Subject: Automatic loading of bottled water into trucks and containers

Hello,

We ship cartons of bottled water without pallets, and our people now stack them by hand inside the vehicle. We want an automatic truck loader that takes the stacks off their pallets, gathers them into one block and puts the block into the vehicle in one stroke. Our sites need twelve machines a year.

The block weighs up to 30 t. The loading stroke is 13.5 m and may take 65 seconds. Stacks are 1,200 mm long and up to 1,600 mm high, and stand two abreast. They are 1,090 mm wide for containers and 1,160 mm for trailers. A forklift brings them on pallets of 1,200 x 1,050 mm, 122 mm high, sometimes with a second, empty pallet underneath.

The vehicles are ordinary ones and we can't fit anything in them. Container doors are 2,340 mm wide, and trailers are 2,480 mm wide inside. Floors lie between 1,100 and 1,500 mm above the ground, loaded or empty. Drivers stop up to 150 mm to either side of the line, so the machine must find the vehicle and match it.

The bay has a level concrete floor, 18.5 m long and 4.5 m wide, with 5.5 m of headroom. These limits include all movement. The machine itself may weigh 20 t. The hall is unheated, from -10 to +40 °C. We have 400 V three-phase at 125 A, and no compressed air.

Emergency stops must be in reach at both ends and on both sides. We supply the fence switches and light curtains, which your controls must accept.

Please tell us what you would build, and what still needs a test with our own goods.

Kind regards,
Head of Logistics

---

**1. Carry the block in, don't push it over the floor**

At a friction of 0.55, pushing 30 t over the vehicle's floor takes 30,000 x 9.81 x 0.55 = 162 kN, all through the rear cartons. On rollers, at 0.04, it takes 11.8 kN. So a low roller mat carries the block in, and is then drawn out from under it.

A rigid carrier fails where bed and vehicle floor differ in slope. At 1 degree, a 13.2 m plate bridges the kink with a gap of about 58 mm. The mat is therefore a chain of 22 hinged links, each 600 mm long, in each half of the machine. It runs on 138 wheels of 60 mm. With an estimated 2.5 t of mat, they carry 2.3 kN each on average, against a rating of 12 kN.

The deck lies 100 mm above the wheels' track. A 10 degree nose ramp lowers the stacks to a last step of about 39 mm. Hinged lips bridge the gap to the vehicle.

**2. Two half beds, because one width can't serve both vehicles**

Trailer stacks need 2,320 mm between the side plates. With two 8 mm plates, a fixed mat would be 2,336 mm wide, which leaves 4 mm in a container door. Two half beds give 2,294 mm closed and 2,494 mm open. At an opening of 140 mm, trailers get the same 46 mm of total clearance as containers.

Everything that crosses the machine telescopes: 290 roller rows, the portal's second beam, the rake and the push plate. Two screw units open the bed and two shift it by 250 mm each way. Opening moves the centre by half the opening, so 180 mm of shift remains toward the near side in trailers.

There is no yaw axis. 46 mm over 13.2 m allows about 0.2 degrees, so the vehicle must be parked that straight.

**3. Lift with four cylinders; guide with scissors and posts**

A scissor driven at its sliding foot starts with a rise of 147 over a run of 1,110. Machine and load of 45 t would need 441 x 1,110 / 147 = 3,300 kN. Four upright cylinders of 125 mm bore give 196 kN each at 160 bar.

With the block at home, the front pair takes 30 x (8,000 - 4,580) / 5,940 = 17.3 t, plus about half the machine, 7.5 t. With shift and width both at their ends, one cylinder takes 74% of that, or 179 kN. The margin is small and rests on an estimated mass, so it must be worked out again once the machine is weighed. About 3 m into the stroke the load rises to roughly 200 kN, or 163 bar. The holding valves carry it, in cylinders rated at 210 bar.

Ball seats keep side load off the rods. Two scissors take the side thrust, and two anchored posts with bronze pads take the feed's thrust. If one post takes the full 36 kN, it sees 36,000 x 555 / 207,000 = 97 MPa above its buttresses.

**4. Girders that reach out to the vehicle**

Each half bed has two welded H girders, 285 x 250 mm, with 12 mm flanges and a 10 mm web in S355. Ahead of the last bearer they overhang 4,060 mm. At 5.6 N/mm each, the bending stress is 5.6 x 4,060² / 2 / 889,000 = 52 MPa, without counting the sub-frame. That leaves room for uneven sharing.

A rolled HEA 260 has about the same strength and mass, 68 kg/m. The welded girder wins because its separate webs can be laser-cut flat with their slots and drive holes.

**5. Feed: one chain in each half bed**

Entry takes 12.8 kN of rolling resistance and 6.5 kN to accelerate at 0.2 m/s². Withdrawal takes about 25 kN, as wheels and deck rollers both resist. Torque limits stop the feed at 36 kN.

An 11 kW gearmotor, 55:1, turns an 11-tooth sprocket in each half. It gives 72 x 55 x 0.94 / 0.09 = 41 kN at 250 mm/s. This is more than the duty needs, and could shrink after tests. The 80 mm shaft in 42CrMo4 sees 37 MPa in torsion and, with the chain pulling 443 mm from one bearing and 223 mm from the other, about 120 MPa in bending. Both are for its plain section, before the notch effect of the keyways. The chain draws a tail car, which stays hooked to the bed at full stroke and keeps the links in line.

**6. A portal to strip the pallets and hold the block**

A low pusher would stand in the way of new stacks. A travelling portal lets them pass: on two pallets they reach 3,064 mm, and the raised push plate clears them by about 250 mm.

The rake drops behind the stacks, while a steel blade in each half bed holds the pallets back. A full stack of 1,364 kg resists with 1,364 x 9.81 x 0.55 = 7.4 kN. The 130 x 30 blade, raised for two pallets, sees 7,400 x 347 / 19,500 = 132 MPa. Two stacks need 14.7 kN plus the portal's rolling drag, so the portal is limited to 16 kN. That also covers the 11.8 kN with which the push plate holds the block.

Rack and pinion drive both columns, as the position must hold over 13.5 m. Toothed belts lift rake and push plate by 2,000 mm. The plate's polypropylene face is fixed at the split and slotted outside: 1,118 mm x 138 x 10⁻⁶ x 30 K = 4.6 mm of relative shrinkage, within the slot's 5 mm.

**7. Controls and leads**

A panning laser scanner at the near front corner finds the vehicle. Paired motors are kept in step by their encoders, and stop if they part by 2 mm. An energy chain fixed near mid-bed feeds the portal, so it needs only 7.2 m of links. Loose floor bows follow lift and shift; hanging bows follow the width. The safety controller takes six emergency stops and the site's guards.

**Making twelve a year**

- Frames, girders and links: S355 and S235, sawn or laser-cut, then welded and painted. The volume doesn't pay for casting patterns or press tools.
- Profile-rail seats: welded on as strips, then ground, drilled and tapped, because welding distorts the frames.
- Scissor pins, wheels and rollers: C45, turned. Drive shafts: turned, with milled keyways.
- Covers and cabinet: DC01 sheet, laser-cut and folded.
- Push faces: polypropylene sheet, sawn, drilled and tapped.
- Bought: cylinders, power pack, gearmotors, servos, racks, guides, chains, belts, deck rollers and controls.

**Assembly and service**

1. Set the floor rails, scissors and cylinders, then lower the lift frame and screw on its rails.
2. Fit the near half bed, the shift units, the far half bed and the detector.
3. Lower the mat, close the chains on their dog pins and drop in the rollers.
4. Roll the portal on from the rear, then bolt on the buffers and lay the leads.

Chain slack is taken up at the slotted rear webs. Each feed drive draws out through the front yoke, but only after its guard and the lip are off. The lip's pin is welded to its lugs, so that weld must be cut first: a weak spot for service. A bolted keeper must replace it.

**Check against the brief**

- 30 t: to be tested. The plain-section stresses above reach 132 MPa, against a yield of about 345 MPa in S355. Fatigue at the keyways and welds, and the pull on the posts' anchors, must still be worked out before release.
- Stroke: met, 13.5 m in about 55 s. A full 13.2 m block then ends only 40 mm beyond the bed, so the portal must push it on by about 270 mm over the rollers to clear the lips; that push is to be tested.
- Floor heights: met. The lips reach down to 1,077 mm at the lowest lift, and 500 mm of lift covers the top. The lift must follow if a vehicle sinks more than the lips allow.
- Vehicle widths: met, with 46 mm of total clearance, for vehicles parked straight.
- Finding the vehicle: to be tested; the scanner must place the bed within 23 mm each way.
- Parking offset: met sideways, at least 180 mm each way. Skew beyond 0.2 degrees is missed: can you set wheel guides in front of the bay that hold vehicles that straight? Otherwise the bed needs a yaw axis before release.
- Single pallets: to be tested. With no ramp, a stack tilts about 12 degrees as it leaves the pallet.
- Double pallets: to be tested. The tilt is about 24 degrees against a static limit of 37, and a tall stack may still tip. Before release, a removable ramp from the top pallet to the deck must be added to carry stacks down. It covers the last row's place, so the mat must first feed on into the vehicle by the ramp's length to take that row.
- Bay: met, 16.5 m long, 3.84 m wide and 4.94 m high over all movement.
- Mass: estimated at 15 t; to be weighed.
- Supply: met, 56 kW installed, about 121 A with every motor and the 24 V supply at rated load together; no air.
- Temperature: push face not yet shown, as 4.6 mm in a 5 mm slot assumes fitting at 20 °C; its slots must be 6 mm longer, as a face fitted at 40 °C shrinks by 7.7 mm down to -10 °C. The whole machine is to be tested.
- Site guards: met, with inputs on the safety controller.
- Emergency stops: met at the four corners, 760 mm up at the lowest lift. The far side's, at exactly 600 mm, has no tolerance left and must move up onto its side tube. The one on the near cabinet door is only 420 mm above the floor at the lowest lift, below the 600 mm of ISO 13850. Before release it must move up to the side tube over the cabinet, at about 755 mm, and its reach there is to be tested.
- Wheel marks on plywood floors: to be tested.

The model doesn't yet have the removable ramp, a yaw axis, the bolted keepers for the lips' pins or the longer slots for the push face, and it still has the emergency stop on the near cabinet door and the low one on the far side.

design.py (build123d, millimetres) builds the pieces and their assembly, and ends with product, the parts list, where each made piece names the folder of its shop programs. Part 1 of 6:

FILE: design.py
"""One-shot truck loader: two half beds on a scissor-guided lift, a roller chain plate, and a travelling portal with a rake and a push plate.

x runs across the bed (the near half is negative), y from the rear end toward the truck, z up.
"""
import functools
import math
import re
from collections import defaultdict
from contextlib import contextmanager

from build123d import *


# ---- Axes
LIFT_STROKE = 500
SHIFT_STROKE = 250  # each way
WIDTH_STROKE = 200
FEED_STROKE, FEED_OVERRUN = 13500, 20  # the buffers stand clear of the working stroke
HOIST_STROKE = 2000
PALLET_STOP_STROKE = 240
PAYLOAD_KG = 30000

# ---- Threads: pitch and clearance hole
PITCH = {5: 0.8, 6: 1, 8: 1.25, 10: 1.5, 12: 1.75, 16: 2, 20: 2.5, 22: 1.5, 24: 3, 25: 1.5, 40: 1.5}
CLEAR = {6: 6.6, 8: 9, 10: 11, 12: 13.5, 16: 17.5, 20: 22, 22: 22.5, 24: 24.5, 25: 25.5, 40: 40.5}

# ---- Girders
MODULE_L, MODULES = 3715, 4
BED_L = MODULES * MODULE_L
GIRDER_LOW, GIRDER_TOP = 835, 1120
FLANGE_W, FLANGE_T = 250, 12
WEB_T = 10
WEB_H = GIRDER_TOP - GIRDER_LOW - 2 * FLANGE_T
WEB_Z = (GIRDER_LOW + GIRDER_TOP) / 2
INNER_X, OUTER_X = 370, 1110  # the two webs of a half bed
HALF_X = (INNER_X + OUTER_X) / 2
BOX_W = OUTER_X - INNER_X - WEB_T  # between the webs
GAP_X, EDGE_X = INNER_X - FLANGE_W / 2, OUTER_X + FLANGE_W / 2
DRAIN_D, DRAIN_YS, DRAIN_Z = 40, (480, 1550), 880
END_CHANNEL = (250, 80, 8)
END_PLATE_T = 6
STRIP_H, STRIP_T, STRIP_X = 115, 10, 1155
STRIP_HOLE_D, STRIP_HOLE_YS = 45, (940, 1480, 2020)
HORN, HORN_LAP, HORN_Z = (20, 80, 25), 30, 1205  # the guide strip's flare, its length and height
WHEEL_RAIL, WHEEL_RAIL_X = (30, 20), 1193
GUIDE_BAR = 20
GUIDE_BAR_X = EDGE_X - GUIDE_BAR / 2
RACK, RACK_TEETH, RACKS, RACK_SHIM = (49, 34, 2000), 120, 7, 1  # module 5 helical rack: width, height to the pitch line, length
RACK_X, RACK_SCREW_X, RACK_HOLE_L = EDGE_X - RACK[0] / 2, 1221, 20
RACK_SCREWS, RACK_DOWELS, DOWEL = range(-875, 1000, 250), (-750, 750), (10, 30)  # from a rack's middle
RACK_YS = [BED_L / 2 + (k - (RACKS - 1) / 2) * RACK[2] for k in range(RACKS)]
RACK_LOW = GIRDER_TOP - FLANGE_T - RACK_SHIM - RACK[1]
BUFFER_D, BUFFER_L, BUFFER_X, BUFFER_Z = 63, 80, 1200, 945
BRACKET_T, BRACKET_FOOT, BRACKET_ARM, BRACKET_H = 10, 150, 120, 130
BRACKET_GUSSET = (110, 8)
BRACKET_BOLTS = [(y, z) for y in (60, 95, 130) for z in (-48, 48)]  # from the bed's end and the buffer's height

# ---- Lift frame and sub-frame
STATION_YS = (4580, 10520)
CROSS_BEAM, CROSS_GAUGE = (100, 100, 12, 3120), 560
CROSS_WEB, CROSS_WEB_T, CROSS_WEB_H = (-900, -700, 900, 1540), 10, 280  # x of its ends and of its full depth
BIG_GUIDE = dict(rail=(45, 38), pitch=105, screw=12, grip=21, height=70, block=(86, 140), holes=60, thread=10, deep=17)  # size 45 profile rail
SMALL_GUIDE = dict(rail=(23, 22), pitch=60, screw=6, grip=13, height=40, block=(48, 84), holes=35, thread=6, deep=8)  # size 25 profile rail
SEAT_STOCK = 0.5  # a rail's seat is welded on; the frame is straightened, and the seat then ground, drilled and tapped
CROSS_SEAT, CROSS_RAIL_L = (60, 20 - SEAT_STOCK), 3100
BLOCK_XS = (105, 930)
SUB_TUBE, SUB_Y, SUB_L = (120, 160, 5), 2150, 5250
SUB_LOW = GIRDER_LOW - SUB_TUBE[1]
SUB_Z, SUB_IN = (SUB_LOW + GIRDER_LOW) / 2, EDGE_X - SUB_TUBE[0]
CAP_T = 4
CROSS_TUBE_YS = (2210, 3250, 6140, 7520, 8880, 11700, 12590)
BEARER_YS = [y + e * CROSS_GAUGE / 2 for y in STATION_YS for e in (-1, 1)]
BEARER, BEARER_IN, BEARER_PAD, ACCESS_D = (120, 140, 8), 50, (90, 100, 20), 22
GIRDER_TIE, GIRDER_TIE_YS = (80, 80, 5, 840), (1000, 13400)
YOKE_Y, YOKE_T, YOKE_LOW, YOKE_THROAT = 14840, 20, 600, (300, 690)
CROSS_TOP = SUB_LOW - BIG_GUIDE["height"]
CROSS_HIGH = CROSS_TOP - CROSS_SEAT[1]
CROSS_LOW = CROSS_HIGH - CROSS_BEAM[1]
CROSS_Z = (CROSS_LOW + CROSS_HIGH) / 2
FRAME_END_T, FRAME_END_HOLE = 10, 40
DOUBLER_L = 400
FRAME_TIE, FRAME_TIE_X = (80, 80, 5), 300
JACK_X, JACK_FOOT, JACK_BOLTS, JACK_TOP = 740, (240, 160, 25), (200, 120), 780
JACK_BORE, JACK_ROD, JACK_TUBE, JACK_PISTON, JACK_PORT_Z = 125, 70, 145, 70, 110
JACK_HEAD, JACK_CHEEK_T = (200, 40, 220), 25
JACK_CHEEK_X = (SUB_TUBE[1] + JACK_CHEEK_T) / 2
SOLE = (300, 180, 25)
THRUST_POST, THRUST_CAP, THRUST_PLAY = (120, 160, 10, 735), (150, 40, 160), 0.5
THRUST_PAD, THRUST_PAD_SCREWS, THRUST_PAD_GRIP = (140, 40, 15), 90, 6
THRUST_SOLE, THRUST_ANCHORS, BUTTRESS_H = (400, 500, 25), (300, 400), 200
THRUST_LEG_L, THRUST_LEG_Z = 560, 534

# ---- Floor rails and scissors; y from the scissor's middle
SCISSOR_YS = [y - 420 for y in STATION_YS]
FLOOR_RAIL_L, FOOT_W, FOOT_T, UPRIGHT_H = 3440, 230, 12, 70
UPRIGHT_YS = (-60, 340)  # the front faces of the two rails
GUSSET_XS, GUSSET_L = (-1570, -1310, 1310, 1570), 170
FLOOR_TIE_W = 200
ANCHOR_XS, ANCHOR_H = (-1440, -400, 400, 1440), 46
WHEEL_D, WHEEL_W, WHEEL_HUB = 200, 70, (90, 89)
TOP_ROLLER, THRUST_RING = (120, 177.6), (80, 50.2, 15)
BUSH = (55, 50, 80)
PAD, PAD_X = (260, 244, 20), 1060
ARM_RUN = 1110  # from the middle pin to an end pin, level
PIVOT_LOW, PIVOT_HIGH = FOOT_T + WHEEL_D / 2, CROSS_LOW - PAD[2] - TOP_ROLLER[0] / 2
ARM_RISE, PIVOT_MID = (PIVOT_HIGH - PIVOT_LOW) / 2, (PIVOT_HIGH + PIVOT_LOW) / 2
ARM_T, OUTER_ARM_Y, INNER_ARM_Y, ARM_CORNER = 20, 135, 114, 40
OUTER_ARM = [(-1165, -130), (-1165, -205), (-1060, -205), (-850, -120), (0, -95), (1165, 90), (1165, 200), (1050, 200), (-880, 115)]
INNER_ARM = [(-1160, 198), (-1160, 98), (0, -90), (1160, -198), (1160, -98), (0, 90)]
ARM_NOSE = (250, 10)
ARM_SPACER, ARM_SPACER_X = (80, 80, 5), 550
LUG_W, LUG_T = 110, 25
PIN_HOLE, PIN_D, PIN_HEAD, PIN_TAIL, SPRING_PIN, PIN_COLLAR = 50, 49.7, (58, 10), 28, (10, 70), (70, 26)
PIN_GRIP = {"axle": 470, "outer": 291, "inner": 249}
COLLAR_OFF = (ARM_T + PIN_COLLAR[1]) / 2
SPRING_PIN_YS = {"axle": [OUTER_ARM_Y - COLLAR_OFF, (PIN_GRIP["axle"] + SPRING_PIN[0]) / 2], "outer": [OUTER_ARM_Y + COLLAR_OFF], "inner": [INNER_ARM_Y + COLLAR_OFF]}

WORM_BOX, WORM_BOLTS, WORM_CENTRES = 180, 110, 75
SCREW_D, SCREW_LEAD, COLLAR = 40, 14, (55, 10)
NUT_FLANGE, NUT_BODY, NUT_PCD, NUT_HOLE = (110, 15), (60, 65), 90, 62
SHIFT_YS, SHIFT_Z, SHIFT_FACE_X, SHIFT_TAIL_X = [y + 430 for y in STATION_YS], 500, -1430, -770
SHIFT_PLATE, SHIFT_GUSSET = (200, 190, 25), (220, 12)
TAIL_BUSH = (25, 20, 20)
NUT_BRACKET_W, NUT_GUSSET = 140, (105, 10, 12)
FRAME_EARTH, BED_EARTH = (SHIFT_FACE_X + SHIFT_PLATE[2], SHIFT_YS[0] + 82, SHIFT_Z), (-1060, SHIFT_YS[0] + NUT_BRACKET_W / 2, 640)
WIDTH_YS, WIDTH_Z = (1.5 * MODULE_L, 2.5 * MODULE_L), 940
WIDTH_FACE_X = -INNER_X + WEB_T / 2 + WORM_BOX

CHAIN_X, CHAIN_Z, IDLER_Y, SPROCKET_Y = 850, 986, 600, 14600
SPROCKET_R, SPROCKET_TEETH, SPROCKET_HUB = 90, 11, 128
CHAIN_W, CHAIN_H, CHAIN_PITCH = 59.6, 42, 50.8
SHAFT_D, SHAFT_L, SHAFT_PLAY = 80, 700, 0.03
KEY, KEY_DEPTH = (22, 14, 125), 9  # DIN 6885
SLOT = (220, 81)
TAKE_UP_LUG, TAKE_UP_Y = (60, WEB_H, 25), 440
UNIT_SIDE, UNIT_BOLTS, UNIT_FLANGE, UNIT_SET = 208, 165, 22, 76  # UCF216
GEAR_X, GEAR_W, GEAR_BOLTS = 640, 280, ((-180, -246), (80, -246))
TORQUE_PLATE = (340, 135, 20)
TRACK, TRACK_Y, TRACK_L = (60, 40, 4), 800, 4500
LANE_TRACK, LANE_TRACK_X = (80, 40, 4), 712
TRACK_END = TRACK_Y + 3 * TRACK_L
STAND_T, END_STAND_T = 10, 20
STAND_YS = sorted([*CROSS_TUBE_YS, *BEARER_YS, *GIRDER_TIE_YS])
CHAIN_TRACK_Z = CHAIN_Z + SPROCKET_R - CHAIN_H / 2 - TRACK[1] / 2
DRAW_BAR, DRAW_Y, DRAW_TOP = (70, 40, 300), 840, 1148  # the dogs on its sides clear the riveted pins of a 32B-1 chain, 67.4 long
DOG, DOG_HOLE, CHAIN_PIN = (200, 90, 12), 18.5, 17.8
DOG_Z = DRAW_TOP - DOG[1] / 2
WING_T = 30
FEED_BUFFER, FEED_BUFFER_X, FEED_BUFFER_Z = (80, 80), 950, 1005
FEED_STOP = (195, 200, 25)
STOP_PLATE_X, STOP_PLATE_Z = OUTER_X - (WEB_T + FEED_STOP[0]) / 2, GIRDER_LOW + FLANGE_T + FEED_STOP[1] / 2
DECK_NOTCH = (795, 14670)  # in the plate over the feed drive, for the chain dogs
GUARD_H, GUARD_LIP, GUARD_T, GUARD_SCREWS = 236, 60, 3, (-100, 100)

# ---- Chain plate and pallet table
DECK_Z, ROLLER_D, ROLLER_PITCH, AXLE_D, NOTCH_W = 1220, 38, 50, 12, 12.4
ROLLER_Z = DECK_Z - ROLLER_D / 2
ROLLER_SHELL, ROLLER_TUBE = 460, (32, 400)  # the middle of a roller telescopes; from the inner lane bars
LANE_XS = (1135, 695, 255)  # lane bars, from the outside in
LANE_OUT, LANE_MID, LANE_IN = LANE_XS
LANE_H, LANE_T, LANE_LOW, LINK_L, LINKS = 92, 8, 25, 600, 22
EAR_R, EAR_RUN, HINGE_D, HINGE_HOLE, HINGE_L, HINGE_PLAY, HINGE_SWING = 22, (20, 70), 20, 20.5, 900, 0.5, [-60, 7]
LINK_INSET = LANE_T + HINGE_PLAY  # every second link lies inside its neighbours' bars
TABLE_L, TABLE_UNDERCUT, MAT_Y = 1300, (70, 58), 1400
MAT_L = LINKS * LINK_L
PLATE_PITCH, PLATE_GAP, PLATE_H, PLATE_T, PLATE_TOP = 150, 8, 140, 8, 1315
TIE_D, TIE_HOLE, TIE_SLIDE, TIE_Y, TIE_H, TIE_L = 20, 20.5, 26, 250, 48, {-1: 1625, 1: 885}
SHEAR_PLATE = (300, 5)
MAT_WHEEL, MAT_COLLAR, MAT_PLAY = (60, 30), (40, 12), 3
HINGE_H = MAT_WHEEL[0] / 2
KEEPER, KEEPER_NOSE = (20, 15), (6, 100)
KEEPER_X = LANE_OUT - LINK_INSET - LANE_T / 2 - HINGE_PLAY - MAT_COLLAR[1] - MAT_WHEEL[1] - MAT_PLAY - KEEPER[0] / 2
TAIL_YS, TAIL_T, TAIL_LUG_L, TAIL_ROLLER_YS = (900, 1365), 20, 140, (960, 1200)
HOOK_X, HOOK_LAND, HOOK_ROLLER_YS, HOOK_PLAY = 972, 30, (870, 1075), 0.5
NOSE_L, NOSE_LAP, NOSE_TIP, NOSE_ANGLE, NOSE_T, RAMP_LAP = 340, 100, 26, 10, 6, 300
LIP, LIP_BEVEL, LIP_HEEL, LIP_DROOP = (890, 250, 12), (8, 8), 19, 7
LIP_Y, LIP_Z, LIP_BARREL, LIP_LUG_T, LIP_PIN_L = 14885, 1083, (45, 21), 20, 800

# ---- Pallet stops
BLADE, BLADE_X, BLADE_Y, BLADE_TOP, BLADE_PLAY = (130, 30, 670), 585, 1325, 1215, 0.5
BLADE_GUIDE_YS, BLADE_GUIDE_T, BLADE_FOOT = (1275, 1460), 15, (60, 135, 10)
SPINDLE_Y, SPINDLE_TUBE, SPINDLE_SCREWS, SPINDLE_FOOT = 1410, 32, 84, 8

# ---- Portal; y from its middle
PORTAL_Y, PORTAL_X, PORTAL_D, PORTAL_TOP = 7030, 1390, 1060, 4440
SHEET_T, SHEET_R = 2, 2
HEAD_H, COVER_RETURN, COVER_LOW, COVER_SEAM, SEAM = 200, 90, 1300, 3270, 2
SLEEVE_L, SLEEVE_X, SLEEVE_PLAY, PACKING = 360, -110, 1, (60, 1040)
POST, POST_Y, POST_LOW = (120, 120, 6), 315, 1110
POST_X, POST_TOP = PORTAL_X - SHEET_T - POST[0] / 2, PORTAL_TOP - SHEET_T
POST_IN, POST_Z, POST_FACE = POST_X - POST[0] / 2, (POST_LOW + POST_TOP) / 2, POST_Y + POST[1] / 2
HEAD_Z, HEAD_IN, HEAD_SCREW_XS = POST_TOP - POST[1] / 2, 10, (450, 1050)
RUNG_ZS = (1300, 2410, 3510, HEAD_Z)
RUNG_HOLE = (50, -150)  # cable way: diameter and y
COVER_SCREW_ZS = [POST_Z + d for d in (-1400, -560, -440, 440, 560, 1400)]
BEAM, BEAM_Z, BEAM_STRIP, BEAM_RAIL_L = (160, 160, 6, 2510), 3910, (40, 10 - SEAT_STOCK), 2320
BEAM_PLATE, BEAM_SEAT_T, BEAM_BOLTS = (320, 200, 20), 25, (250, 130)
BEAM_X, BEAM_TOP = -POST_IN + BEAM_PLATE[2] + BEAM[3] / 2, BEAM_Z + BEAM[1] / 2 + BEAM_STRIP[1]
HANGER_X, HANGER_FOOT, HANGER_BLOCKS = 700, (400, 140, 13), 300
HANGER_LOW = BEAM_TOP + SMALL_GUIDE["height"] + HANGER_FOOT[2]
CARRIAGE_L, CARRIAGE_T, CARRIAGE_LOW, CARRIAGE_TOP, CARRIAGE_NECK = 1236, 20, 892, 1270, (900, 1420)
CARRIAGE_X, CARRIAGE_IN = POST_IN - CARRIAGE_T / 2, POST_IN - CARRIAGE_T
HOOD = [(1460, 885), (1460, 1265), (1425, 1300), (1392, 1300)]
HOOD_IN, HOOD_NOTCH, HOOD_SCREW_ZS = 1240, (1280, 1035, 1190), (1015, 1230)
LOAD_WHEEL_D, LOAD_WHEEL_Y, FLANGE_PLAY = 120, 530, 2
LOAD_WHEEL_Z = GIRDER_TOP + WHEEL_RAIL[1] + LOAD_WHEEL_D / 2
KEEP_ROLLER_D, KEEP_ROLLER_YS, ROLLER_PLAY = 150, (30, 400), 1  # the play takes up the tolerance of flange and rail
KEEP_ROLLER_Z = GIRDER_TOP - FLANGE_T - KEEP_ROLLER_D / 2 - ROLLER_PLAY
SIDE_ROLLER_D, SIDE_ROLLER_Y, SIDE_BRACKET, SIDE_PLAY = 35, 530, (90, 80, 20), 0.4
SIDE_ROLLER_OFF = (GUIDE_BAR + SIDE_ROLLER_D) / 2 + SIDE_PLAY
STRIKER, STRIKER_Y, STRIKER_Z = (66, 70, 20), 590, 935
PINION_TEETH, PINION_W, PINION_Y, PINION_PCD, PINION_PILOT = 30, 50, -150, 90, (60, 8)
PINION_D = PINION_TEETH * RACK[2] / RACK_TEETH / math.pi
TRAVEL_BOLTS, TRAVEL_FLANGE, TRAVEL_SPIGOT = (240, 164), (280, 200, 20), 175  # the pinion passes the spigot's hole
PINION_Z = RACK_LOW - PINION_D / 2
LEAD_HOLE, LEAD_BOX, LEAD_BOX_SCREWS = (-365, 1000, 70), (140, 130, 180), 160

# ---- Hoists
HOIST_END = {"rake": -1, "push": 1}
HOIST_RAIL_X, HOIST_RAIL_Z, HOIST_RAIL_L, HOIST_SEAT = 1310, 2620, 2460, (60, 15 - SEAT_STOCK)
BELT_X, BELT_W, BELT_T, PULLEY_R = 1197.5, 75, 5, 50
SEAT_FACE = POST_FACE + HOIST_SEAT[1]
SLIDE_FACE = SEAT_FACE + BIG_GUIDE["height"]
PULLEY_Y, PULLEY_HIGH, PULLEY_LOW, PULLEY_SET = SLIDE_FACE - BELT_T - PULLEY_R, 4350, 1365, 52
HEX_AF, HEX_L, HEX_PLAY = 30, 1252, 0.2
COUPLER_L, COUPLER_X, COUPLER_SET = 360, 120, -150
SHAFT_PLATE, SHAFT_PLATE_XS, SHAFT_SLOT = (430, 160, 12), (400, 1140), 44
OVAL_BOLTS, OVAL_FLANGE, OVAL_SET = 117, 13, 37  # UCFL206
HOIST_GEAR, HOIST_BOLTS, HOIST_GEAR_X = 130, 100, {"rake": -735, "push": 900}
SLIDE_PLATE, SLIDE_X, SLIDE_Z, SLIDE_BLOCKS = (240, 400, 20), 1255, 3620, 220
SLIDE_OUT = SLIDE_FACE + SLIDE_PLATE[2]
BELT_CLAMP, BELT_CLAMP_BOLTS, BELT_CLAMP_Z = (122, 140, 12), (100, 90), 3495
HOIST_STOP, HOIST_STOP_X, HOIST_STOP_Y = (44, 120, 20), 1364, 470
STOP_D, STOP_L = 40, 30

# ---- Rake and push plate
RAKE_TUBE, RAKE_BACK, RAKE_ARM_X, RAKE_ARM_Z = (100, 120, 8), 5210, 1230, 3620
RAKE_Y, RAKE_ARM_L = RAKE_BACK + RAKE_TUBE[0] / 2, PORTAL_Y - SLIDE_OUT - RAKE_BACK
RAKE_END, RAKE_Z, SPLIT, RAKE_GUSSET = 1100, 3430, 10, (130, 15, 10)
RAKE_CORE, SLIDE_STRIP = (80, 100, 6, 900), (60, 1.5, 680)
RAKE_POST_L = RAKE_ARM_Z - RAKE_Z - CAP_T
FITTING_Y, FITTING_SCREWS, FITTING_FOOT = 6170, 90, 5
FLAG = (40, 125, 4)
RAKE_GUIDE, PUSH_GUIDE, SUPPORT_FOOT = dict(d=40, off=40, bolts=76, seat=62), dict(d=50, off=50, bolts=100, seat=68), 12
RAKE_ROD, RAKE_BUSH, RAKE_BUSH_XS, RAKE_SUPPORT_XS = (-1100, 1040), (175, 140), (-785, -295), (155, 865)
PUSH_ROD, PUSH_BUSH, PUSH_BUSH_XS, PUSH_SUPPORT_XS = (-680, 560), (110, 70), (-350, -50), (200, 490)
PUSH_Y, PUSH_Z, PUSH_H, PUSH_T, PUSH_ROD_ZS = 7780, 3510, 390, 15, (-120, 120)
PUSH_SPAN = {-1: (-1120, 78), 1: (82, 1120)}
PUSH_RIB, PUSH_ARM_H, PUSH_ARM_Z = (60, 10), 280, 3560
FACE_T, FACE_SCREW_IN, FACE_ACCESS, FACE_SLOT = 20, 40, 16, 18
PUSH_SPACER, FRONT_T = (80, 80, 5, 200), 8  # the face stands off, to end beyond the lips

# ---- Detector
DETECTOR_ARM, DETECTOR_ARM_Z = (60, 60, 4, 540), 840
DETECTOR_POST, DETECTOR_X, DETECTOR_LID_T = (180, 4, 615), -1590, 8
DETECTOR_Y, DETECTOR_LOW = BED_L + DETECTOR_ARM[0] / 2, DETECTOR_ARM_Z + DETECTOR_ARM[1] / 2
DETECTOR_TOP = DETECTOR_LOW + DETECTOR_POST[2] + 2 * DETECTOR_LID_T
PAN_L, PAN_SIDE, PAN_FOOT, PAN_SCREWS, PAN_FLANGE, SCANNER_SCREWS = 140, 58, (106, 8), 88, (96, 12), 78
PAN_HOLE, DETECTOR_LEAD_D, SCANNER_LEAD = 78, 25, (-70, 12)

# ---- Cabinet and supply
CABINET_X, CABINET_BACK, CABINET_Y, CABINET_L, CABINET_LOW, CABINET_T, CABINET_LIP = -1265, -1015, 6220, 3020, 330, 3, 35
CABINET_Z = (CABINET_LOW + SUB_LOW) / 2
DOORS = {"control": (6222, 7384), "middle": (7392, 7906), "front": (7914, 9238)}
DOOR_H, DOOR_SCREW_IN, DOOR_SCREW_Z, DOOR_SCREW_PITCH = 335, 40, 150, 300
MULLION_W, GASKET_W, GASKET_T, GASKET_GAP = 70, (24, 30), 3, 2.5
DOOR_X = CABINET_X - GASKET_GAP
SIDE_CHANNEL = (300, 70, 8, 500)
STOP_BUTTON, BUTTON_Z, LAMP_Y, HALT_Y, START_Y, KEY_Y = (6710, 420), 565, 6955, 6815, 6680, 6310
DEVICE_H, DEVICE_EAR = 230, 10
DEVICE_YS = dict(breaker=[6335], contactor=[6440, 6535], supply=[6640], safety=[6750], small=[6850, 6952, 7054, 7156], large=[7530, 7765, 9065], plc=[8050],
                 servo=[8290, 8440, 8590, 8740], fuses=[7282])
BREAKER_H = 130
BREAKER_Z = CABINET_Z + (DEVICE_H - BREAKER_H) / 2  # it hangs high, to leave the mains cores room
DRIVE_W, SINK_H, SINK_DEPTH, SINK_RIM = dict(small=100, large=220, servo=130), 190, 55, 15  # the drives' heat sinks stand out through the back wall
CLINCH_HOLE = 8.7
EARTH_X, EARTH_Z, EARTH_L, EARTH_STRAP = -1228, 412, 16, 150
DOOR_EARTH_YS, MAIN_EARTH_Y = {name: y0 + 120 for name, (y0, _) in DOORS.items()}, 6300
VENT_D, VENT_SIDE, VENT_T, VENT_SCREWS = 190, 220, 36, 190
SOCKET_D, SOCKET_L = 26, 15  # keyed M23 connectors
GLAND_X, GLAND_PITCH = -1070, 56
SHELF, SHELF_X, SHELF_Y = (120, 5, 3700), -570, 1800
LEAD_SLOT_Y, LEAD_SLOT_Z = 7290, 900
POWER_PACK, SUPPLY_BOX = (1400, 8900), (1550, 5700)  # within reach on the far side
FLOOR_BOW_XS, FLOOR_BOW_DEPTH = (-700, -500, -100, 100), 550  # the slack in the leads to them
STATION, STATION_SCREWS, STATION_BRACKET, STATION_DROP = (72, 72, 60), 90, (120, 120, 6), 15  # emergency stops at the four corners and on the far side
STATIONS = [*[(s * 990, y, GIRDER_LOW) for y in (600, 14100) for s in (-1, 1)], (1130, 6750, SUB_LOW)]

# ---- The portal's energy chain, in the near girder
LOOP, LOOP_WALL, LOOP_R, LOOP_PITCH, LOOP_LINKS = (54, 50), 7, 100, 56, 128
LOOP_X, LOOP_FIXED_Y, LOOP_MOVING_Y, LOOP_END_L = -1143, 7100, -305, 60
LOOP_LOW = GIRDER_LOW + FLANGE_T + LOOP[1] / 2
LOOP_HIGH = LOOP_LOW + 2 * LOOP_R
LOOP_Y = (LOOP_FIXED_Y + PORTAL_Y + LOOP_MOVING_Y + math.pi * LOOP_R - LOOP_LINKS * LOOP_PITCH) / 2  # its bend: 310 at the rear buffer, 7060 at the front one
LOOP_LYING = int((LOOP_FIXED_Y - LOOP_Y) // LOOP_PITCH)  # links in the lower run
LOOP_SCREWS, LOOP_SCREW_Z, LOOP_ARM_T = (15, 45), 886, 12
KERB, KERB_X = (4, 25, 3600), -1174
LEAD_COVER_W, LEAD_COVER_T, LEAD_COVER_RISE, LEAD_COVER_YS = 56, 4, 10, (65, 125, 300, 650)  # rise over the lower run; ends and bends from the fixed end
LEAD_IN_Z = 880  # the leads pass under the cover

# ---- Trestles and load
TRESTLES, TRESTLE_TOP, TRESTLE_H = ((-830, 1740), (-540, 12850)), (200, 60, 6, 1100), 800
LEG, LEG_ANGLE, LEG_FOOT_Y, RUNG_Z, TRESTLE_FOOT = (70, 70, 4), 8, 160, 150, (80, 80, 8)
LEG_H, LEG_X = TRESTLE_H - TRESTLE_TOP[2] - TRESTLE_FOOT[2], (TRESTLE_TOP[3] - LEG[0]) / 2
CARTON_H, STACK, CARTON_GAP = 230, (1090, 1200), 10
PALLET, PALLET_AT = (1050, 1200, 122), (-505, 710)
BLOCK_Y, BLOCK_ROWS, BLOCK_LAYERS = 8300, 4, 7
BLOCK_YS = [BLOCK_Y + (k + 0.5) * STACK[1] for k in range(BLOCK_ROWS)]

SIDES = {-1: "near", 1: "far"}
ENDS = (-1, 1)
X, Y, Z = Vector(1, 0, 0), Vector(0, 1, 0), Vector(0, 0, 1)
STANDING = (Align.CENTER, Align.CENTER, Align.MIN)
S235, S355, C45, ALLOY, DC01, EPDM = "mild steel S235", "structural steel S355", "steel C45", "alloy steel 42CrMo4", "steel DC01", "rubber EPDM"
GREY, DARK, BLACK, GREEN, YELLOW = "#66728a paint", "#3e4654 paint", "#36383c paint", "#bfdc4a paint", "#f6cf1c paint"

# ================================================================ The list of pieces
PIECES = {}


def name_of(maker):
    return re.sub(r" m(\d)", r" M\1", maker.__name__[5:].replace("_", " ").capitalize())


def made(material=S355, finish=GREY, folder=None):
    """Lists a piece that the shop makes."""
    def listed(maker):
        PIECES[name_of(maker)] = {"folder": folder or maker.__name__[5:], "material": material, "finish": finish}
        return functools.cache(maker)
    return listed


def bought(what, grams=None, finish="zinc steel", material="steel", **words):
    """Lists a standard part, or one part of a unit that is sold as such."""
    def listed(maker):
        PIECES[name_of(maker)] = {"bought": what, "finish": finish, **({"material": material, "grams": grams} if grams else {}), **words}
        return functools.cache(maker)
    return listed


def thread(d, at, way, length, male=False):
    return {"male": male, "d": d, "pitch": PITCH[d], "from": list(at), "to": list(Vector(at) + way * length)}


# ================================================================ Features and stock shapes
def grid(w, h, x=0, y=0):
    return [(x + i * w / 2, y + j * h / 2) for i in ENDS for j in ENDS]


def sized(d, points):
    return [(x, y, d) for x, y in points]


def cross(d):
    return [(d / 2, 0), (0, d / 2), (-d / 2, 0), (0, -d / 2)]


def bolt_circle(d, count):
    return [(d / 2 * math.cos(math.tau * k / count), d / 2 * math.sin(math.tau * k / count)) for k in range(count)]


def rail_holes(guide, length):
    count = length // guide["pitch"] + 1
    return [(k - (count - 1) / 2) * guide["pitch"] for k in range(count)]


def boss(d, length, points, way=Z, mode=Mode.ADD):
    """Round stock from each point along way, in the part being built."""
    with Locations(*[Plane(p, z_dir=way).location for p in points]):
        Cylinder(d / 2, length, align=STANDING, mode=mode)


def bore(d, depth, points, way=Z):
    boss(d, depth, points, way, Mode.SUBTRACT)


def disc(d, z0, z1, mode=Mode.ADD):
    boss(d, z1 - z0, [(0, 0, z0)], Z, mode)


def block(size, at, mode=Mode.ADD):
    with Locations(at):
        Box(*size, mode=mode)


def plate(outline, t, holes=(), corner=0):
    """Flat plate about z = 0; holes are (x, y, d)."""
    with BuildPart() as part:
        with BuildSketch() as sketch:
            with BuildLine():
                Polyline(*outline, close=True)
            make_face()
            if corner:
                fillet(sketch.vertices(), corner)
            for x, y, d in holes:
                with Locations((x, y)):
                    Circle(d / 2, mode=Mode.SUBTRACT)
        extrude(amount=t / 2, both=True)
    return part.part


def panel(w, h, t, holes=(), corner=0):
    return plate([(-w / 2, -h / 2), (w / 2, -h / 2), (w / 2, h / 2), (-w / 2, h / 2)], t, holes, corner)


def gusset(w, h, toe, t):
    return plate([(0, 0), (w, 0), (w, toe), (toe, h), (0, h)], t)


def flat_bar(w, h, length):
    """Bars and tubes lie along z, about their middle."""
    with BuildPart() as part:
        with BuildSketch():
            Rectangle(w, h)
        extrude(amount=length / 2, both=True)
    return part.part


def round_bar(d, length):
    with BuildPart() as part:
        Cylinder(d / 2, length)
    return part.part


def tube(w, h, wall, length):
    with BuildPart() as part:
        with BuildSketch():
            RectangleRounded(w, h, 2 * wall)
            RectangleRounded(w - 2 * wall, h - 2 * wall, wall, mode=Mode.SUBTRACT)
        extrude(amount=length / 2, both=True)
    return part.part


def mitred_tube(section, length, start, end):
    with BuildPart() as part:
        add(tube(*section, length + section[0]))
        for e, angle in zip(ENDS, (start, end)):
            split(bisect_by=Plane((0, 0, e * length / 2), z_dir=Vector(math.tan(math.radians(angle)), 0, -1) * e))
    return part.part


def tube_cap(section):
    return panel(*section[:2], CAP_T, corner=2 * section[2])


def channel(w, h, wall, length):
    """Its back lies on y = 0, its legs point to +y."""
    with BuildPart() as part:
        with BuildSketch():
            Rectangle(w, h, align=(Align.CENTER, Align.MIN))
            with Locations((0, wall)):
                Rectangle(w - 2 * wall, h, align=(Align.CENTER, Align.MIN), mode=Mode.SUBTRACT)
        extrude(amount=length / 2, both=True)
    return part.part


def folded(profile, t, radius, length):
    """Sheet folded along z. The profile is its outside, and turns left at each bend."""
    points = [Vector(p) for p in profile]
    lefts = [Z.cross((b - a).normalized()) for a, b in zip(points, points[1:])]
    inside = [p + (m + n) * (t / (1 + m.dot(n))) for p, m, n in zip(points, [lefts[0], *lefts], [*lefts, lefts[-1]])]
    with BuildPart() as part:
        with BuildSketch():
            with BuildLine():
                FilletPolyline(*points, radius=radius + t)
                FilletPolyline(*inside, radius=radius)
                Line(points[0], inside[0])
                Line(points[-1], inside[-1])
            make_face()
        extrude(amount=length / 2, both=True)
    return part.part


def ring(outer, inner, length):
    with BuildPart() as part:
        Cylinder(outer / 2, length)
        Hole(inner / 2)
    return part.part


def rail_seat(section, guide, length):
    """A strip that is welded on, then ground and tapped for its rail."""
    with BuildPart() as part:
        add(flat_bar(*section, length))
        bore(guide["screw"], section[1], [(0, section[1] / 2, z) for z in rail_holes(guide, length)], -Y)
    return part.part


# ================================================================ Floor rails and scissors
@made(S235, DARK)
def make_rail_foot():
    return panel(FLOOR_RAIL_L, FOOT_W, FOOT_T, [(x, 0, CLEAR[20]) for x in ANCHOR_XS])


@made(S235, DARK)
def make_rail_upright():
    end = FLOOR_RAIL_L / 2
    return plate([(-end, 0), (end, 0), (end - UPRIGHT_H, UPRIGHT_H), (UPRIGHT_H - end, UPRIGHT_H)], FOOT_T)


@made(S235, DARK)
def make_rail_gusset():
    return plate([(0, 0), (0, UPRIGHT_H), (-2 * FOOT_T, UPRIGHT_H), (-GUSSET_L, FOOT_T), (-GUSSET_L, 0)], FOOT_T)


@made(S235, DARK)
def make_rail_tie():
    return panel(FLOOR_TIE_W, UPRIGHT_YS[1] - UPRIGHT_YS[0] - FOOT_W, FOOT_T)


@made(S235, DARK)
def make_jack_sole():
    return panel(*SOLE, sized(16, grid(*JACK_BOLTS, y=(JACK_FOOT[1] - SOLE[1]) / 2)))


@made(finish=DARK)
def make_thrust_sole():
    return panel(*THRUST_SOLE, sized(CLEAR[20], grid(*THRUST_ANCHORS)))


@made(finish=DARK)
def make_thrust_post():
    """Takes the feed's thrust into the floor; the jacks rock on their ball seats and take none."""
    return tube(*THRUST_POST)


@made(finish=DARK)
def make_thrust_cap():
    with BuildPart() as part:
        add(flat_bar(*THRUST_CAP))
        for e in ENDS:
            bore(8, 24, [(k * THRUST_PAD_SCREWS / 2, 0, e * THRUST_CAP[2] / 2) for k in ENDS], Z * -e)
    return part.part


@made(finish=DARK)
def make_buttress():
    return plate([(0, 0), (THRUST_SOLE[1], 0), (THRUST_SOLE[1], 4 * FOOT_T), (THRUST_POST[1], BUTTRESS_H), (0, BUTTRESS_H)], FOOT_T)


def lug(height, width=LUG_W, hole=PIN_HOLE, t=LUG_T):
    with BuildPart() as part:
        with BuildSketch():
            Circle(width / 2)
            Rectangle(width, height, align=(Align.CENTER, Align.MAX))
            Circle(hole / 2, mode=Mode.SUBTRACT)
        extrude(amount=t / 2, both=True)
    return part.part


@made(finish=DARK)
def make_floor_lug():
    return lug(PIVOT_LOW - FOOT_T)


@made()
def make_frame_lug():
    return lug(TOP_ROLLER[0] / 2)


@made(finish=DARK)
def make_outer_arm():
    return plate(OUTER_ARM, ARM_T, [(k * ARM_RUN, k * ARM_RISE, PIN_HOLE) for k in (-1, 0, 1)], ARM_CORNER)


@made(finish=DARK)
def make_inner_arm():
    return plate(INNER_ARM, ARM_T, [(k * ARM_RUN, -k * ARM_RISE, PIN_HOLE) for k in (-1, 0, 1)], ARM_CORNER)


@made(finish=DARK)
def make_arm_nose():
    return panel(ARM_NOSE[0], 2 * OUTER_ARM_Y - ARM_T, ARM_NOSE[1])


@made(finish=DARK)
def make_arm_spacer():
    return tube(*ARM_SPACER, 2 * INNER_ARM_Y - ARM_T)


def pin(kind):
    """Headed pin; the head bears on z = 0, and a spring pin through a collar on the arm keeps it from turning."""
    with BuildPart() as part:
        disc(PIN_HEAD[0], -PIN_HEAD[1], 0)
        disc(PIN_D, 0, PIN_GRIP[kind] + PIN_TAIL)
        chamfer(part.edges().sort_by(Axis.Z)[-1], 1)
        bore(SPRING_PIN[0], PIN_HOLE, [(-PIN_HOLE / 2, 0, PIN_GRIP[kind] / 2 + y) for y in SPRING_PIN_YS[kind]], X)
    return part.part


@made(finish=DARK)
def make_pin_collar():
    d, length = PIN_COLLAR
    with BuildPart() as part:
        add(ring(d, PIN_HOLE, length))
        bore(SPRING_PIN[0] + 0.2, d, [(-d / 2, 0, 0)], X)
    return part.part


@made(C45, "blackened steel")
def make_wheel_axle():
    return pin("axle")


@made(C45, "blackened steel")
def make_outer_pin():
    return pin("outer")


@made(C45, "blackened steel")
def make_inner_pin():
    return pin("inner")


@made(C45, "blackened steel")
def make_scissor_wheel():
    with BuildPart() as part:
        Cylinder(WHEEL_D / 2, WHEEL_W)
        chamfer(part.edges().filter_by(GeomType.CIRCLE), 3)
        Cylinder(WHEEL_HUB[0] / 2, WHEEL_HUB[1])
        Hole(BUSH[0] / 2)
        chamfer(part.edges().group_by(Axis.Z)[-1].sort_by(SortBy.RADIUS)[0], 1)
    return part.part


@made(C45, "blackened steel")
def make_top_roller():
    with BuildPart() as part:
        Cylinder(TOP_ROLLER[0] / 2, TOP_ROLLER[1])
        chamfer(part.edges().filter_by(GeomType.CIRCLE), 3)
        Hole(BUSH[0] / 2)
        chamfer(part.edges().filter_by(GeomType.CIRCLE).group_by(SortBy.RADIUS)[0], 1)
    return part.part


# ================================================================ Lift frame
@made()
def make_cross_beam():
    return tube(*CROSS_BEAM)


@made()
def make_cross_seat():
    return rail_seat(CROSS_SEAT, BIG_GUIDE, CROSS_RAIL_L)


@made()
def make_cross_web():
    """Deepens the cross beam where the far half bed runs out past the jack."""
    x0, x1, x2, x3 = CROSS_WEB
    top, low = CROSS_HIGH - CROSS_BEAM[2], CROSS_HIGH - CROSS_BEAM[2] - CROSS_WEB_H
    return plate([(x0, top), (x0, CROSS_LOW), (x1, low), (x2, low), (x3, CROSS_LOW), (x3, top)], CROSS_WEB_T)


@made()
def make_frame_end():
    return panel(CROSS_GAUGE + CROSS_BEAM[0], CROSS_TOP - CROSS_LOW, FRAME_END_T, [(0, 0, FRAME_END_HOLE)])


@made()
def make_beam_doubler():
    return tube(*SUB_TUBE, DOUBLER_L)


@made()
def make_frame_tie():
    return tube(*FRAME_TIE, BEARER_YS[2] - BEARER_YS[1] - CROSS_BEAM[0])


@made()
def make_jack_cheek():
    foot, top = (CROSS_GAUGE - CROSS_BEAM[0]) / 2 - CROSS_WEB_T, JACK_HEAD[0] / 2
    return plate([(-foot, CROSS_LOW), (foot, CROSS_LOW), (foot, CROSS_HIGH), (top, JACK_TOP), (-top, JACK_TOP), (-foot, CROSS_HIGH)], JACK_CHEEK_T)


@made()
def make_jack_head():
    with BuildPart() as part:
        add(flat_bar(*JACK_HEAD))
        bore(CLEAR[20], JACK_HEAD[1], [(0, JACK_HEAD[1] / 2, 0)], -Y)
    return part.part


@made()
def make_thrust_leg():
    """A pair of them slides on the thrust post's bronze pads over the whole lift."""
    return tube(*SUB_TUBE, THRUST_LEG_L)


@made()
def make_scissor_pad():
    return panel(*PAD)


@made()
def make_pad_stub():
    return tube(*CROSS_BEAM[:3], BEARER_YS[0] - CROSS_BEAM[0] / 2 - SCISSOR_YS[0] + PAD[1] / 2)


@made(S235)
def make_stub_cap():
    return tube_cap(CROSS_BEAM)


@made()
def make_shift_plate():
    """Welded to the cross beam and its doubler, and along its foot to a gusset."""
    half, low, top = SHIFT_PLATE[0] / 2, CROSS_LOW - SUB_TUBE[1] - SHIFT_Z, SHIFT_PLATE[1] / 2
    return plate([(-half, low), (half, low), (half, top), (-half, top)], SHIFT_PLATE[2], [(0, 0, NUT_FLANGE[0] + 5), *sized(CLEAR[10], grid(WORM_BOLTS, WORM_BOLTS))])


@made()
def make_shift_gusset():
    return gusset(SHIFT_GUSSET[0], SHIFT_PLATE[0], SHIFT_GUSSET[1], SHIFT_GUSSET[1])


@made()
def make_tail_bearing_plate():
    return panel(*SHIFT_PLATE, [(0, 0, TAIL_BUSH[0])])


# ================================================================ Half beds
@made()
def make_flange():
    return flat_bar(FLANGE_W, FLANGE_T, MODULE_L)


def rack_flange(module):
    """Holes for the racks' screws and dowels; turned over, the two kinds serve the front half of the bed too."""
    with BuildPart() as part:
        add(make_flange())
        for d, offsets in ((CLEAR[10], RACK_SCREWS), (DOWEL[0], RACK_DOWELS)):
            zs = [(module + 0.5) * MODULE_L - y - v for y in RACK_YS for v in offsets]
            bore(d, FLANGE_T, [(RACK_SCREW_X - OUTER_X, FLANGE_T / 2, z) for z in zs if abs(z) < MODULE_L / 2], -Y)
    return part.part


@made()
def make_end_rack_flange():
    return rack_flange(0)


@made()
def make_rack_flange():
    return rack_flange(1)


@made(DC01, "bright steel")
def make_rack_shim():
    """Chosen so that the rack's pitch line follows the wheel rail within 0.1."""
    return panel(RACK[0], RACK[2] - 10, RACK_SHIM, [(RACK_SCREW_X - RACK_X, y, CLEAR[10]) for y in (*RACK_SCREWS, *RACK_DOWELS)])


def bracket_holes(end):
    return [(end * (MODULE_L / 2 - y), BUFFER_Z + z - WEB_Z, 10) for y, z in BRACKET_BOLTS]


def slotted_web(y, z, holes=()):
    with BuildPart() as part:
        add(panel(MODULE_L, WEB_H, WEB_T, holes))
        with BuildSketch():
            with Locations((y % MODULE_L - MODULE_L / 2, z - WEB_Z)):
                SlotOverall(*SLOT)
        extrude(amount=WEB_T, both=True, mode=Mode.SUBTRACT)
    return part.part


@made()
def make_rear_web():
    return slotted_web(IDLER_Y, CHAIN_Z + (SLOT[1] - SHAFT_D) / 2, [*bracket_holes(-1), *[(y - MODULE_L / 2, DRAIN_Z - WEB_Z, DRAIN_D) for y in DRAIN_YS]])


@made()
def make_lead_web():
    return slotted_web(LEAD_SLOT_Y, LEAD_SLOT_Z, [((LOOP_FIXED_Y + y) % MODULE_L - MODULE_L / 2, LOOP_SCREW_Z - WEB_Z, 6) for y in LOOP_SCREWS])


@made()
def make_outer_web():
    return panel(MODULE_L, WEB_H, WEB_T)


@made()
def make_inner_web():
    """Takes the width gearbox on the near side and its nut on the far side."""
    z = WIDTH_Z - WEB_Z
    return panel(MODULE_L, WEB_H, WEB_T, [(0, z, NUT_HOLE), *sized(CLEAR[10], grid(WORM_BOLTS, WORM_BOLTS, y=z)), *[(u, z + v, 10) for u, v in cross(NUT_PCD)]])


@made()
def make_front_web():
    unit = sized(CLEAR[20], grid(UNIT_BOLTS, UNIT_BOLTS, SPROCKET_Y - BED_L + MODULE_L / 2, CHAIN_Z - WEB_Z))
    return panel(MODULE_L, WEB_H, WEB_T, [*unit, *bracket_holes(1), *[((MODULE_L - GUARD_LIP) / 2, z, 6) for z in GUARD_SCREWS]])


@made()
def make_end_channel():
    return channel(*END_CHANNEL, EDGE_X - GAP_X)


@made(S235)
def make_end_plate():
    return panel(BOX_W + 2 * WEB_T, GIRDER_TOP - GIRDER_LOW + END_CHANNEL[1], END_PLATE_T)


@made()
def make_rear_guide_strip():
    return panel(MODULE_L, STRIP_H, STRIP_T, [(y - MODULE_L / 2, 0, STRIP_HOLE_D) for y in STRIP_HOLE_YS])


@made()
def make_guide_strip():
    return panel(MODULE_L, STRIP_H, STRIP_T)


@made()
def make_strip_horn():
    """Flares the guide strip's end, for the side plates that come back from the truck."""
    flare, length, t = HORN
    return plate([(0, 0), (STRIP_T, 0), (STRIP_T, -HORN_LAP), (STRIP_T + flare, -HORN_LAP), (STRIP_T + flare, length), (flare, length)], t)


@made()
def make_keeper_bar():
    return flat_bar(*KEEPER, (BED_L - KEEPER_NOSE[1]) / MODULES)


@made()
def make_keeper_nose():
    root, tip, length = KEEPER[0] / 2, KEEPER_NOSE[0] / 2, KEEPER_NOSE[1]
    return plate([(-root, 0), (root, 0), (tip, length), (-tip, length)], KEEPER[1])


@made(S235)
def make_chain_kerb():
    """Keeps the energy chain in its lane beside the web."""
    return flat_bar(*KERB)


LOOP_GLIDE = LOOP_LOW + LOOP[1] / 2
LEAD_COVER = list(zip(LEAD_COVER_YS, (LOOP_GLIDE - 1, LOOP_GLIDE + LEAD_COVER_RISE, LOOP_GLIDE + LEAD_COVER_RISE, GIRDER_LOW + FLANGE_T + LEAD_COVER_T)))[::-1]


@made(S235)
def make_lead_cover():
    """The energy chain's upper run glides on it, over the leads that enter the fixed end, and down onto the flange."""
    return folded(LEAD_COVER, LEAD_COVER_T, LEAD_COVER_T, LEAD_COVER_W)


@made()
def make_wheel_rail():
    return flat_bar(*WHEEL_RAIL, MODULE_L)


@made()
def make_guide_bar():
    return flat_bar(GUIDE_BAR, GUIDE_BAR, MODULE_L)


@made()
def make_side_tube():
    return tube(*SUB_TUBE, SUB_L)


@made(S235)
def make_side_tube_cap():
    return tube_cap(SUB_TUBE)


@made()
def make_cross_tube():
    return tube(*SUB_TUBE, SUB_IN - GAP_X)


@made()
def make_bearer():
    """Stands on two guide blocks, whose screws are reached through its top."""
    pattern = [p for x in BLOCK_XS for p in grid(BIG_GUIDE["holes"], BIG_GUIDE["holes"], y=x - (SUB_IN + BEARER_IN) / 2)]
    with BuildPart() as part:
        add(tube(*BEARER, SUB_IN - BEARER_IN))
        bore(CLEAR[10], BEARER[2], [(u, -BEARER[1] / 2, v) for u, v in pattern], Y)
        bore(ACCESS_D, BEARER[2], [(u, BEARER[1] / 2, v) for u, v in pattern], -Y)
    return part.part


@made()
def make_bearer_pad():
    w, length, t = BEARER_PAD
    with BuildPart() as part:
        add(flat_bar(w, t, length))
        bore(CLEAR[10], t, [(x, t / 2, z) for x, z in grid(BIG_GUIDE["holes"], BIG_GUIDE["holes"])], -Y)
    return part.part


@made(S235)
def make_bearer_cap():
    return tube_cap(BEARER)


@made()
def make_girder_tie():
    return tube(*GIRDER_TIE)


@made(S235)
def make_girder_tie_cap():
    return tube_cap(GIRDER_TIE)


@made()
def make_end_yoke():
    """Ties the girders' front ends together; the feed drive draws out through its throat."""
    (x0, x1), sill, heel = [GEAR_X + e * YOKE_THROAT[0] / 2 for e in ENDS], YOKE_THROAT[1], GIRDER_LOW - YOKE_T
    neck = sill - YOKE_LOW
    return plate([(GAP_X, GIRDER_LOW), (GAP_X, heel), (x0 - neck, YOKE_LOW), (x1 + neck, YOKE_LOW), (EDGE_X, heel), (EDGE_X, GIRDER_LOW),
                  (x1, GIRDER_LOW), (x1, sill), (x0, sill), (x0, GIRDER_LOW)], YOKE_T)


@made(S235)
def make_cable_shelf():
    return flat_bar(*SHELF)


@made()
def make_nut_bracket():
    half, top = NUT_BRACKET_W / 2, GIRDER_LOW - SHIFT_Z
    return plate([(-half, -half), (half, -half), (half, top), (-half, top)], SHIFT_PLATE[2], [(0, 0, NUT_HOLE), *sized(10, cross(NUT_PCD))])


@made()
def make_nut_gusset():
    (root, tip, t), low, top = NUT_GUSSET, -NUT_BRACKET_W / 2, GIRDER_LOW - SHIFT_Z
    return plate([(0, low), (tip, low), (root, top), (0, top)], t)

@made()
def make_track_stand():
    """Carries the lane's track on its post, and the chain's upper track on its arm."""
    half, shelf, top = TRACK[0] / 2, CHAIN_TRACK_Z - TRACK[1] / 2, GIRDER_TOP - TRACK[1]
    throat, (x0, x1) = CHAIN_X - TRACK[0], [LANE_TRACK_X + e * LANE_TRACK[0] / 2 for e in ENDS]
    return plate([(LANE_MID - 50, GIRDER_LOW), (throat, GIRDER_LOW), (throat, shelf - 85), (CHAIN_X + half, shelf - 50), (CHAIN_X + half, shelf),
                  (x1, shelf), (x1, top), (x0, top)], STAND_T)


@made()
def make_end_stand():
    """Reaches from the inner web over the feed motor to the end of the lane's track."""
    root, edge, tip, under = INNER_X + WEB_T / 2, INNER_X + FLANGE_W / 2, LANE_TRACK_X + LANE_TRACK[0] / 2, GIRDER_TOP - FLANGE_T
    low = under - LANE_TRACK[1]
    return plate([(root, CHAIN_Z), (GEAR_X - 45, low), (tip, low), (tip, GIRDER_TOP), (edge, GIRDER_TOP), (edge, under), (root, under)], END_STAND_T)


@made()
def make_drive_deck():
    """Carries the middle lane's wheels over the feed drive."""
    x0, x1, y0, (x, y) = INNER_X + FLANGE_W / 2, OUTER_X - FLANGE_W / 2, TRACK_END + END_STAND_T, DECK_NOTCH
    return plate([(x0, y0), (x, y0), (x, y), (x1, y), (x1, BED_L), (x0, BED_L)], FLANGE_T)


@made()
def make_track():
    return tube(*TRACK, TRACK_L)


@made()
def make_lane_track():
    return tube(*LANE_TRACK, TRACK_L)


@made()
def make_table_track():
    return tube(*LANE_TRACK, TRACK_Y - CAP_T)


@made(S235)
def make_track_cap():
    return tube_cap(TRACK)


@made(S235)
def make_lane_track_cap():
    return tube_cap(LANE_TRACK)


@made()
def make_take_up_lug():
    return panel(*TAKE_UP_LUG, [(0, CHAIN_Z - WEB_Z, CLEAR[20])])


@made()
def make_torque_plate():
    middle = (GEAR_BOLTS[0][0] + GEAR_BOLTS[1][0]) / 2
    return panel(*TORQUE_PLATE, [(u - middle, CHAIN_Z + v - GIRDER_LOW + TORQUE_PLATE[1] / 2, CLEAR[16]) for u, v in GEAR_BOLTS])


@made()
def make_feed_stop():
    return panel(*FEED_STOP, [(FEED_BUFFER_X - STOP_PLATE_X, FEED_BUFFER_Z - STOP_PLATE_Z, 12)])


@made(ALLOY, "bright steel")
def make_drive_shaft():
    with BuildPart() as part:
        Cylinder((SHAFT_D - SHAFT_PLAY) / 2, SHAFT_L)
        chamfer(part.edges().filter_by(GeomType.CIRCLE), 1)
        with BuildSketch(Plane.YZ.offset(SHAFT_D / 2 - KEY_DEPTH)):
            with Locations((0, GEAR_X - HALF_X), (0, CHAIN_X - HALF_X)):
                SlotOverall(KEY[2], KEY[0], rotation=90)
        extrude(amount=KEY[1], mode=Mode.SUBTRACT)
    return part.part


@made(ALLOY, "bright steel")
def make_idler_axle():
    with BuildPart() as part:
        Cylinder(SHAFT_D / 2, BOX_W + 2 * WEB_T)
        bore(20, SHAFT_D, [(-SHAFT_D / 2, 0, e * (BOX_W - TAKE_UP_LUG[0]) / 2) for e in ENDS], X)
    return part.part


GUARD = [(-BOX_W / 2, GUARD_LIP), (-BOX_W / 2, 0), (BOX_W / 2, 0), (BOX_W / 2, GUARD_LIP)]


@made(DC01)
def make_sprocket_guard():
    with BuildPart() as part:
        add(folded(GUARD, GUARD_T, GUARD_T, GUARD_H))
        bore(CLEAR[6], BOX_W, [(-BOX_W / 2, GUARD_LIP / 2, z) for z in GUARD_SCREWS], X)
    return part.part


BRACKET, BRACKET_R = [(0, BRACKET_FOOT), (0, 0), (BRACKET_ARM, 0)], 1.5 * BRACKET_T


@made()
def make_buffer_bracket():
    with BuildPart() as part:
        add(folded(BRACKET, BRACKET_T, BRACKET_R, BRACKET_H))
        bore(CLEAR[10], BRACKET_T, [(0, y, z) for y, z in BRACKET_BOLTS], X)
        bore(CLEAR[16], BRACKET_T, [(BUFFER_X - OUTER_X - WEB_T / 2, 0, 0)], Y)
    return part.part


@made()
def make_buffer_gusset():
    length, t = BRACKET_GUSSET
    return plate([(0, 0), (BRACKET_ARM, 0), (BRACKET_ARM, BRACKET_T), (BRACKET_T, length), (0, length)], t)


@made(S235)
def make_station_bracket():
    return panel(*STATION_BRACKET, [(e * STATION_SCREWS / 2, -STATION_DROP, 6) for e in ENDS])


# ================================================================ Lips, pallet stops and detector post
@made()
def make_lip():
    """Lies on the truck's floor and follows it, so that the mat's wheels meet neither gap nor sill."""
    with BuildPart() as part:
        add(panel(*LIP))
        split(bisect_by=Plane((0, LIP[1] / 2 - LIP_BEVEL[0], LIP[2] / 2), z_dir=(0, -LIP_BEVEL[1], -LIP_BEVEL[0])))
    return part.part


@made()
def make_lip_barrel():
    return ring(*LIP_BARREL, BOX_W + 2 * WEB_T - 4 * HINGE_PLAY)


@made()
def make_lip_lug():
    """The lip droops onto its toe while no truck is docked."""
    droop = math.radians(LIP_DROOP)
    toe = [(y, LIP_BARREL[0] / 2 / math.cos(droop) - y * math.tan(droop)) for y in (60, 35)]
    return plate([(-105, -60), (0, -60), (60, -10), *toe, (0, 20), (-20, 16), (-105, 16)], LIP_LUG_T, [(0, (HINGE_HOLE - HINGE_D) / 2, HINGE_HOLE)])


@made()
def make_lip_pin():
    return round_bar(HINGE_D, LIP_PIN_L)


@made(finish=BLACK)
def make_pallet_stop():
    """Rises to just under the top pallet's deck, and holds it while the rake strips its stack."""
    return flat_bar(*BLADE)


@made(finish=BLACK)
def make_pallet_stop_foot():
    return panel(*BLADE_FOOT, [(0, (SPINDLE_Y - BLADE_Y) / 2, CLEAR[8])])


@made()
def make_pallet_stop_guide():
    x0, x1, (y0, y1) = INNER_X + WEB_T / 2, LANE_TRACK_X - LANE_TRACK[0] / 2, BLADE_GUIDE_YS
    holes = [(BLADE_X, SPINDLE_Y, SPINDLE_TUBE + 2), *[(BLADE_X + e * SPINDLE_SCREWS / 2, SPINDLE_Y, 6) for e in ENDS]]
    with BuildPart() as part:
        add(plate([(x0, y0), (x1, y0), (x1, y1), (x0, y1)], BLADE_GUIDE_T, holes))
        block((BLADE[0] + 2 * BLADE_PLAY, BLADE[1] + 2 * BLADE_PLAY, BLADE_GUIDE_T), (BLADE_X, BLADE_Y, 0), Mode.SUBTRACT)
    return part.part


DETECTOR_ARM_X = WEB_T / 2 - OUTER_X - DETECTOR_ARM[3] / 2


@made(S235, BLACK)
def make_detector_arm():
    with BuildPart() as part:
        add(tube(*DETECTOR_ARM))
        bore(DETECTOR_LEAD_D, DETECTOR_ARM[2], [(0, DETECTOR_ARM[1] / 2, DETECTOR_X - DETECTOR_ARM_X)], -Y)
    return part.part


@made(S235, BLACK)
def make_detector_arm_cap():
    return tube_cap(DETECTOR_ARM)


@made(S235, BLACK)
def make_detector_post():
    d, wall, length = DETECTOR_POST
    return ring(d, d - 2 * wall, length)


@made(S235, BLACK)
def make_detector_base():
    return ring(DETECTOR_POST[0], DETECTOR_LEAD_D, DETECTOR_LID_T)


@made(S235, BLACK)
def make_detector_lid():
    with BuildPart() as part:
        add(ring(DETECTOR_POST[0], PAN_HOLE, DETECTOR_LID_T))
        with GridLocations(PAN_SCREWS, PAN_SCREWS, 2, 2):
            Hole(3)
        with Locations((0, SCANNER_LEAD[0])):
            Hole(SCANNER_LEAD[1] / 2)
    return part.part


# ================================================================ Cabinet
CABINET = [(CABINET_X, CABINET_LOW + CABINET_LIP), (CABINET_X, CABINET_LOW), (CABINET_BACK, CABINET_LOW), (CABINET_BACK, SUB_LOW), (CABINET_X, SUB_LOW), (CABINET_X, SUB_LOW - CABINET_LIP)]
DEVICE_SPANS = {y: (BREAKER_Z, BREAKER_H) if name == "breaker" else (CABINET_Z, DEVICE_H) for name, ys in DEVICE_YS.items() for y in ys}
DEVICE_SCREWS = [(y, z + e * (high / 2 + DEVICE_EAR)) for y, (z, high) in DEVICE_SPANS.items() for e in ENDS]
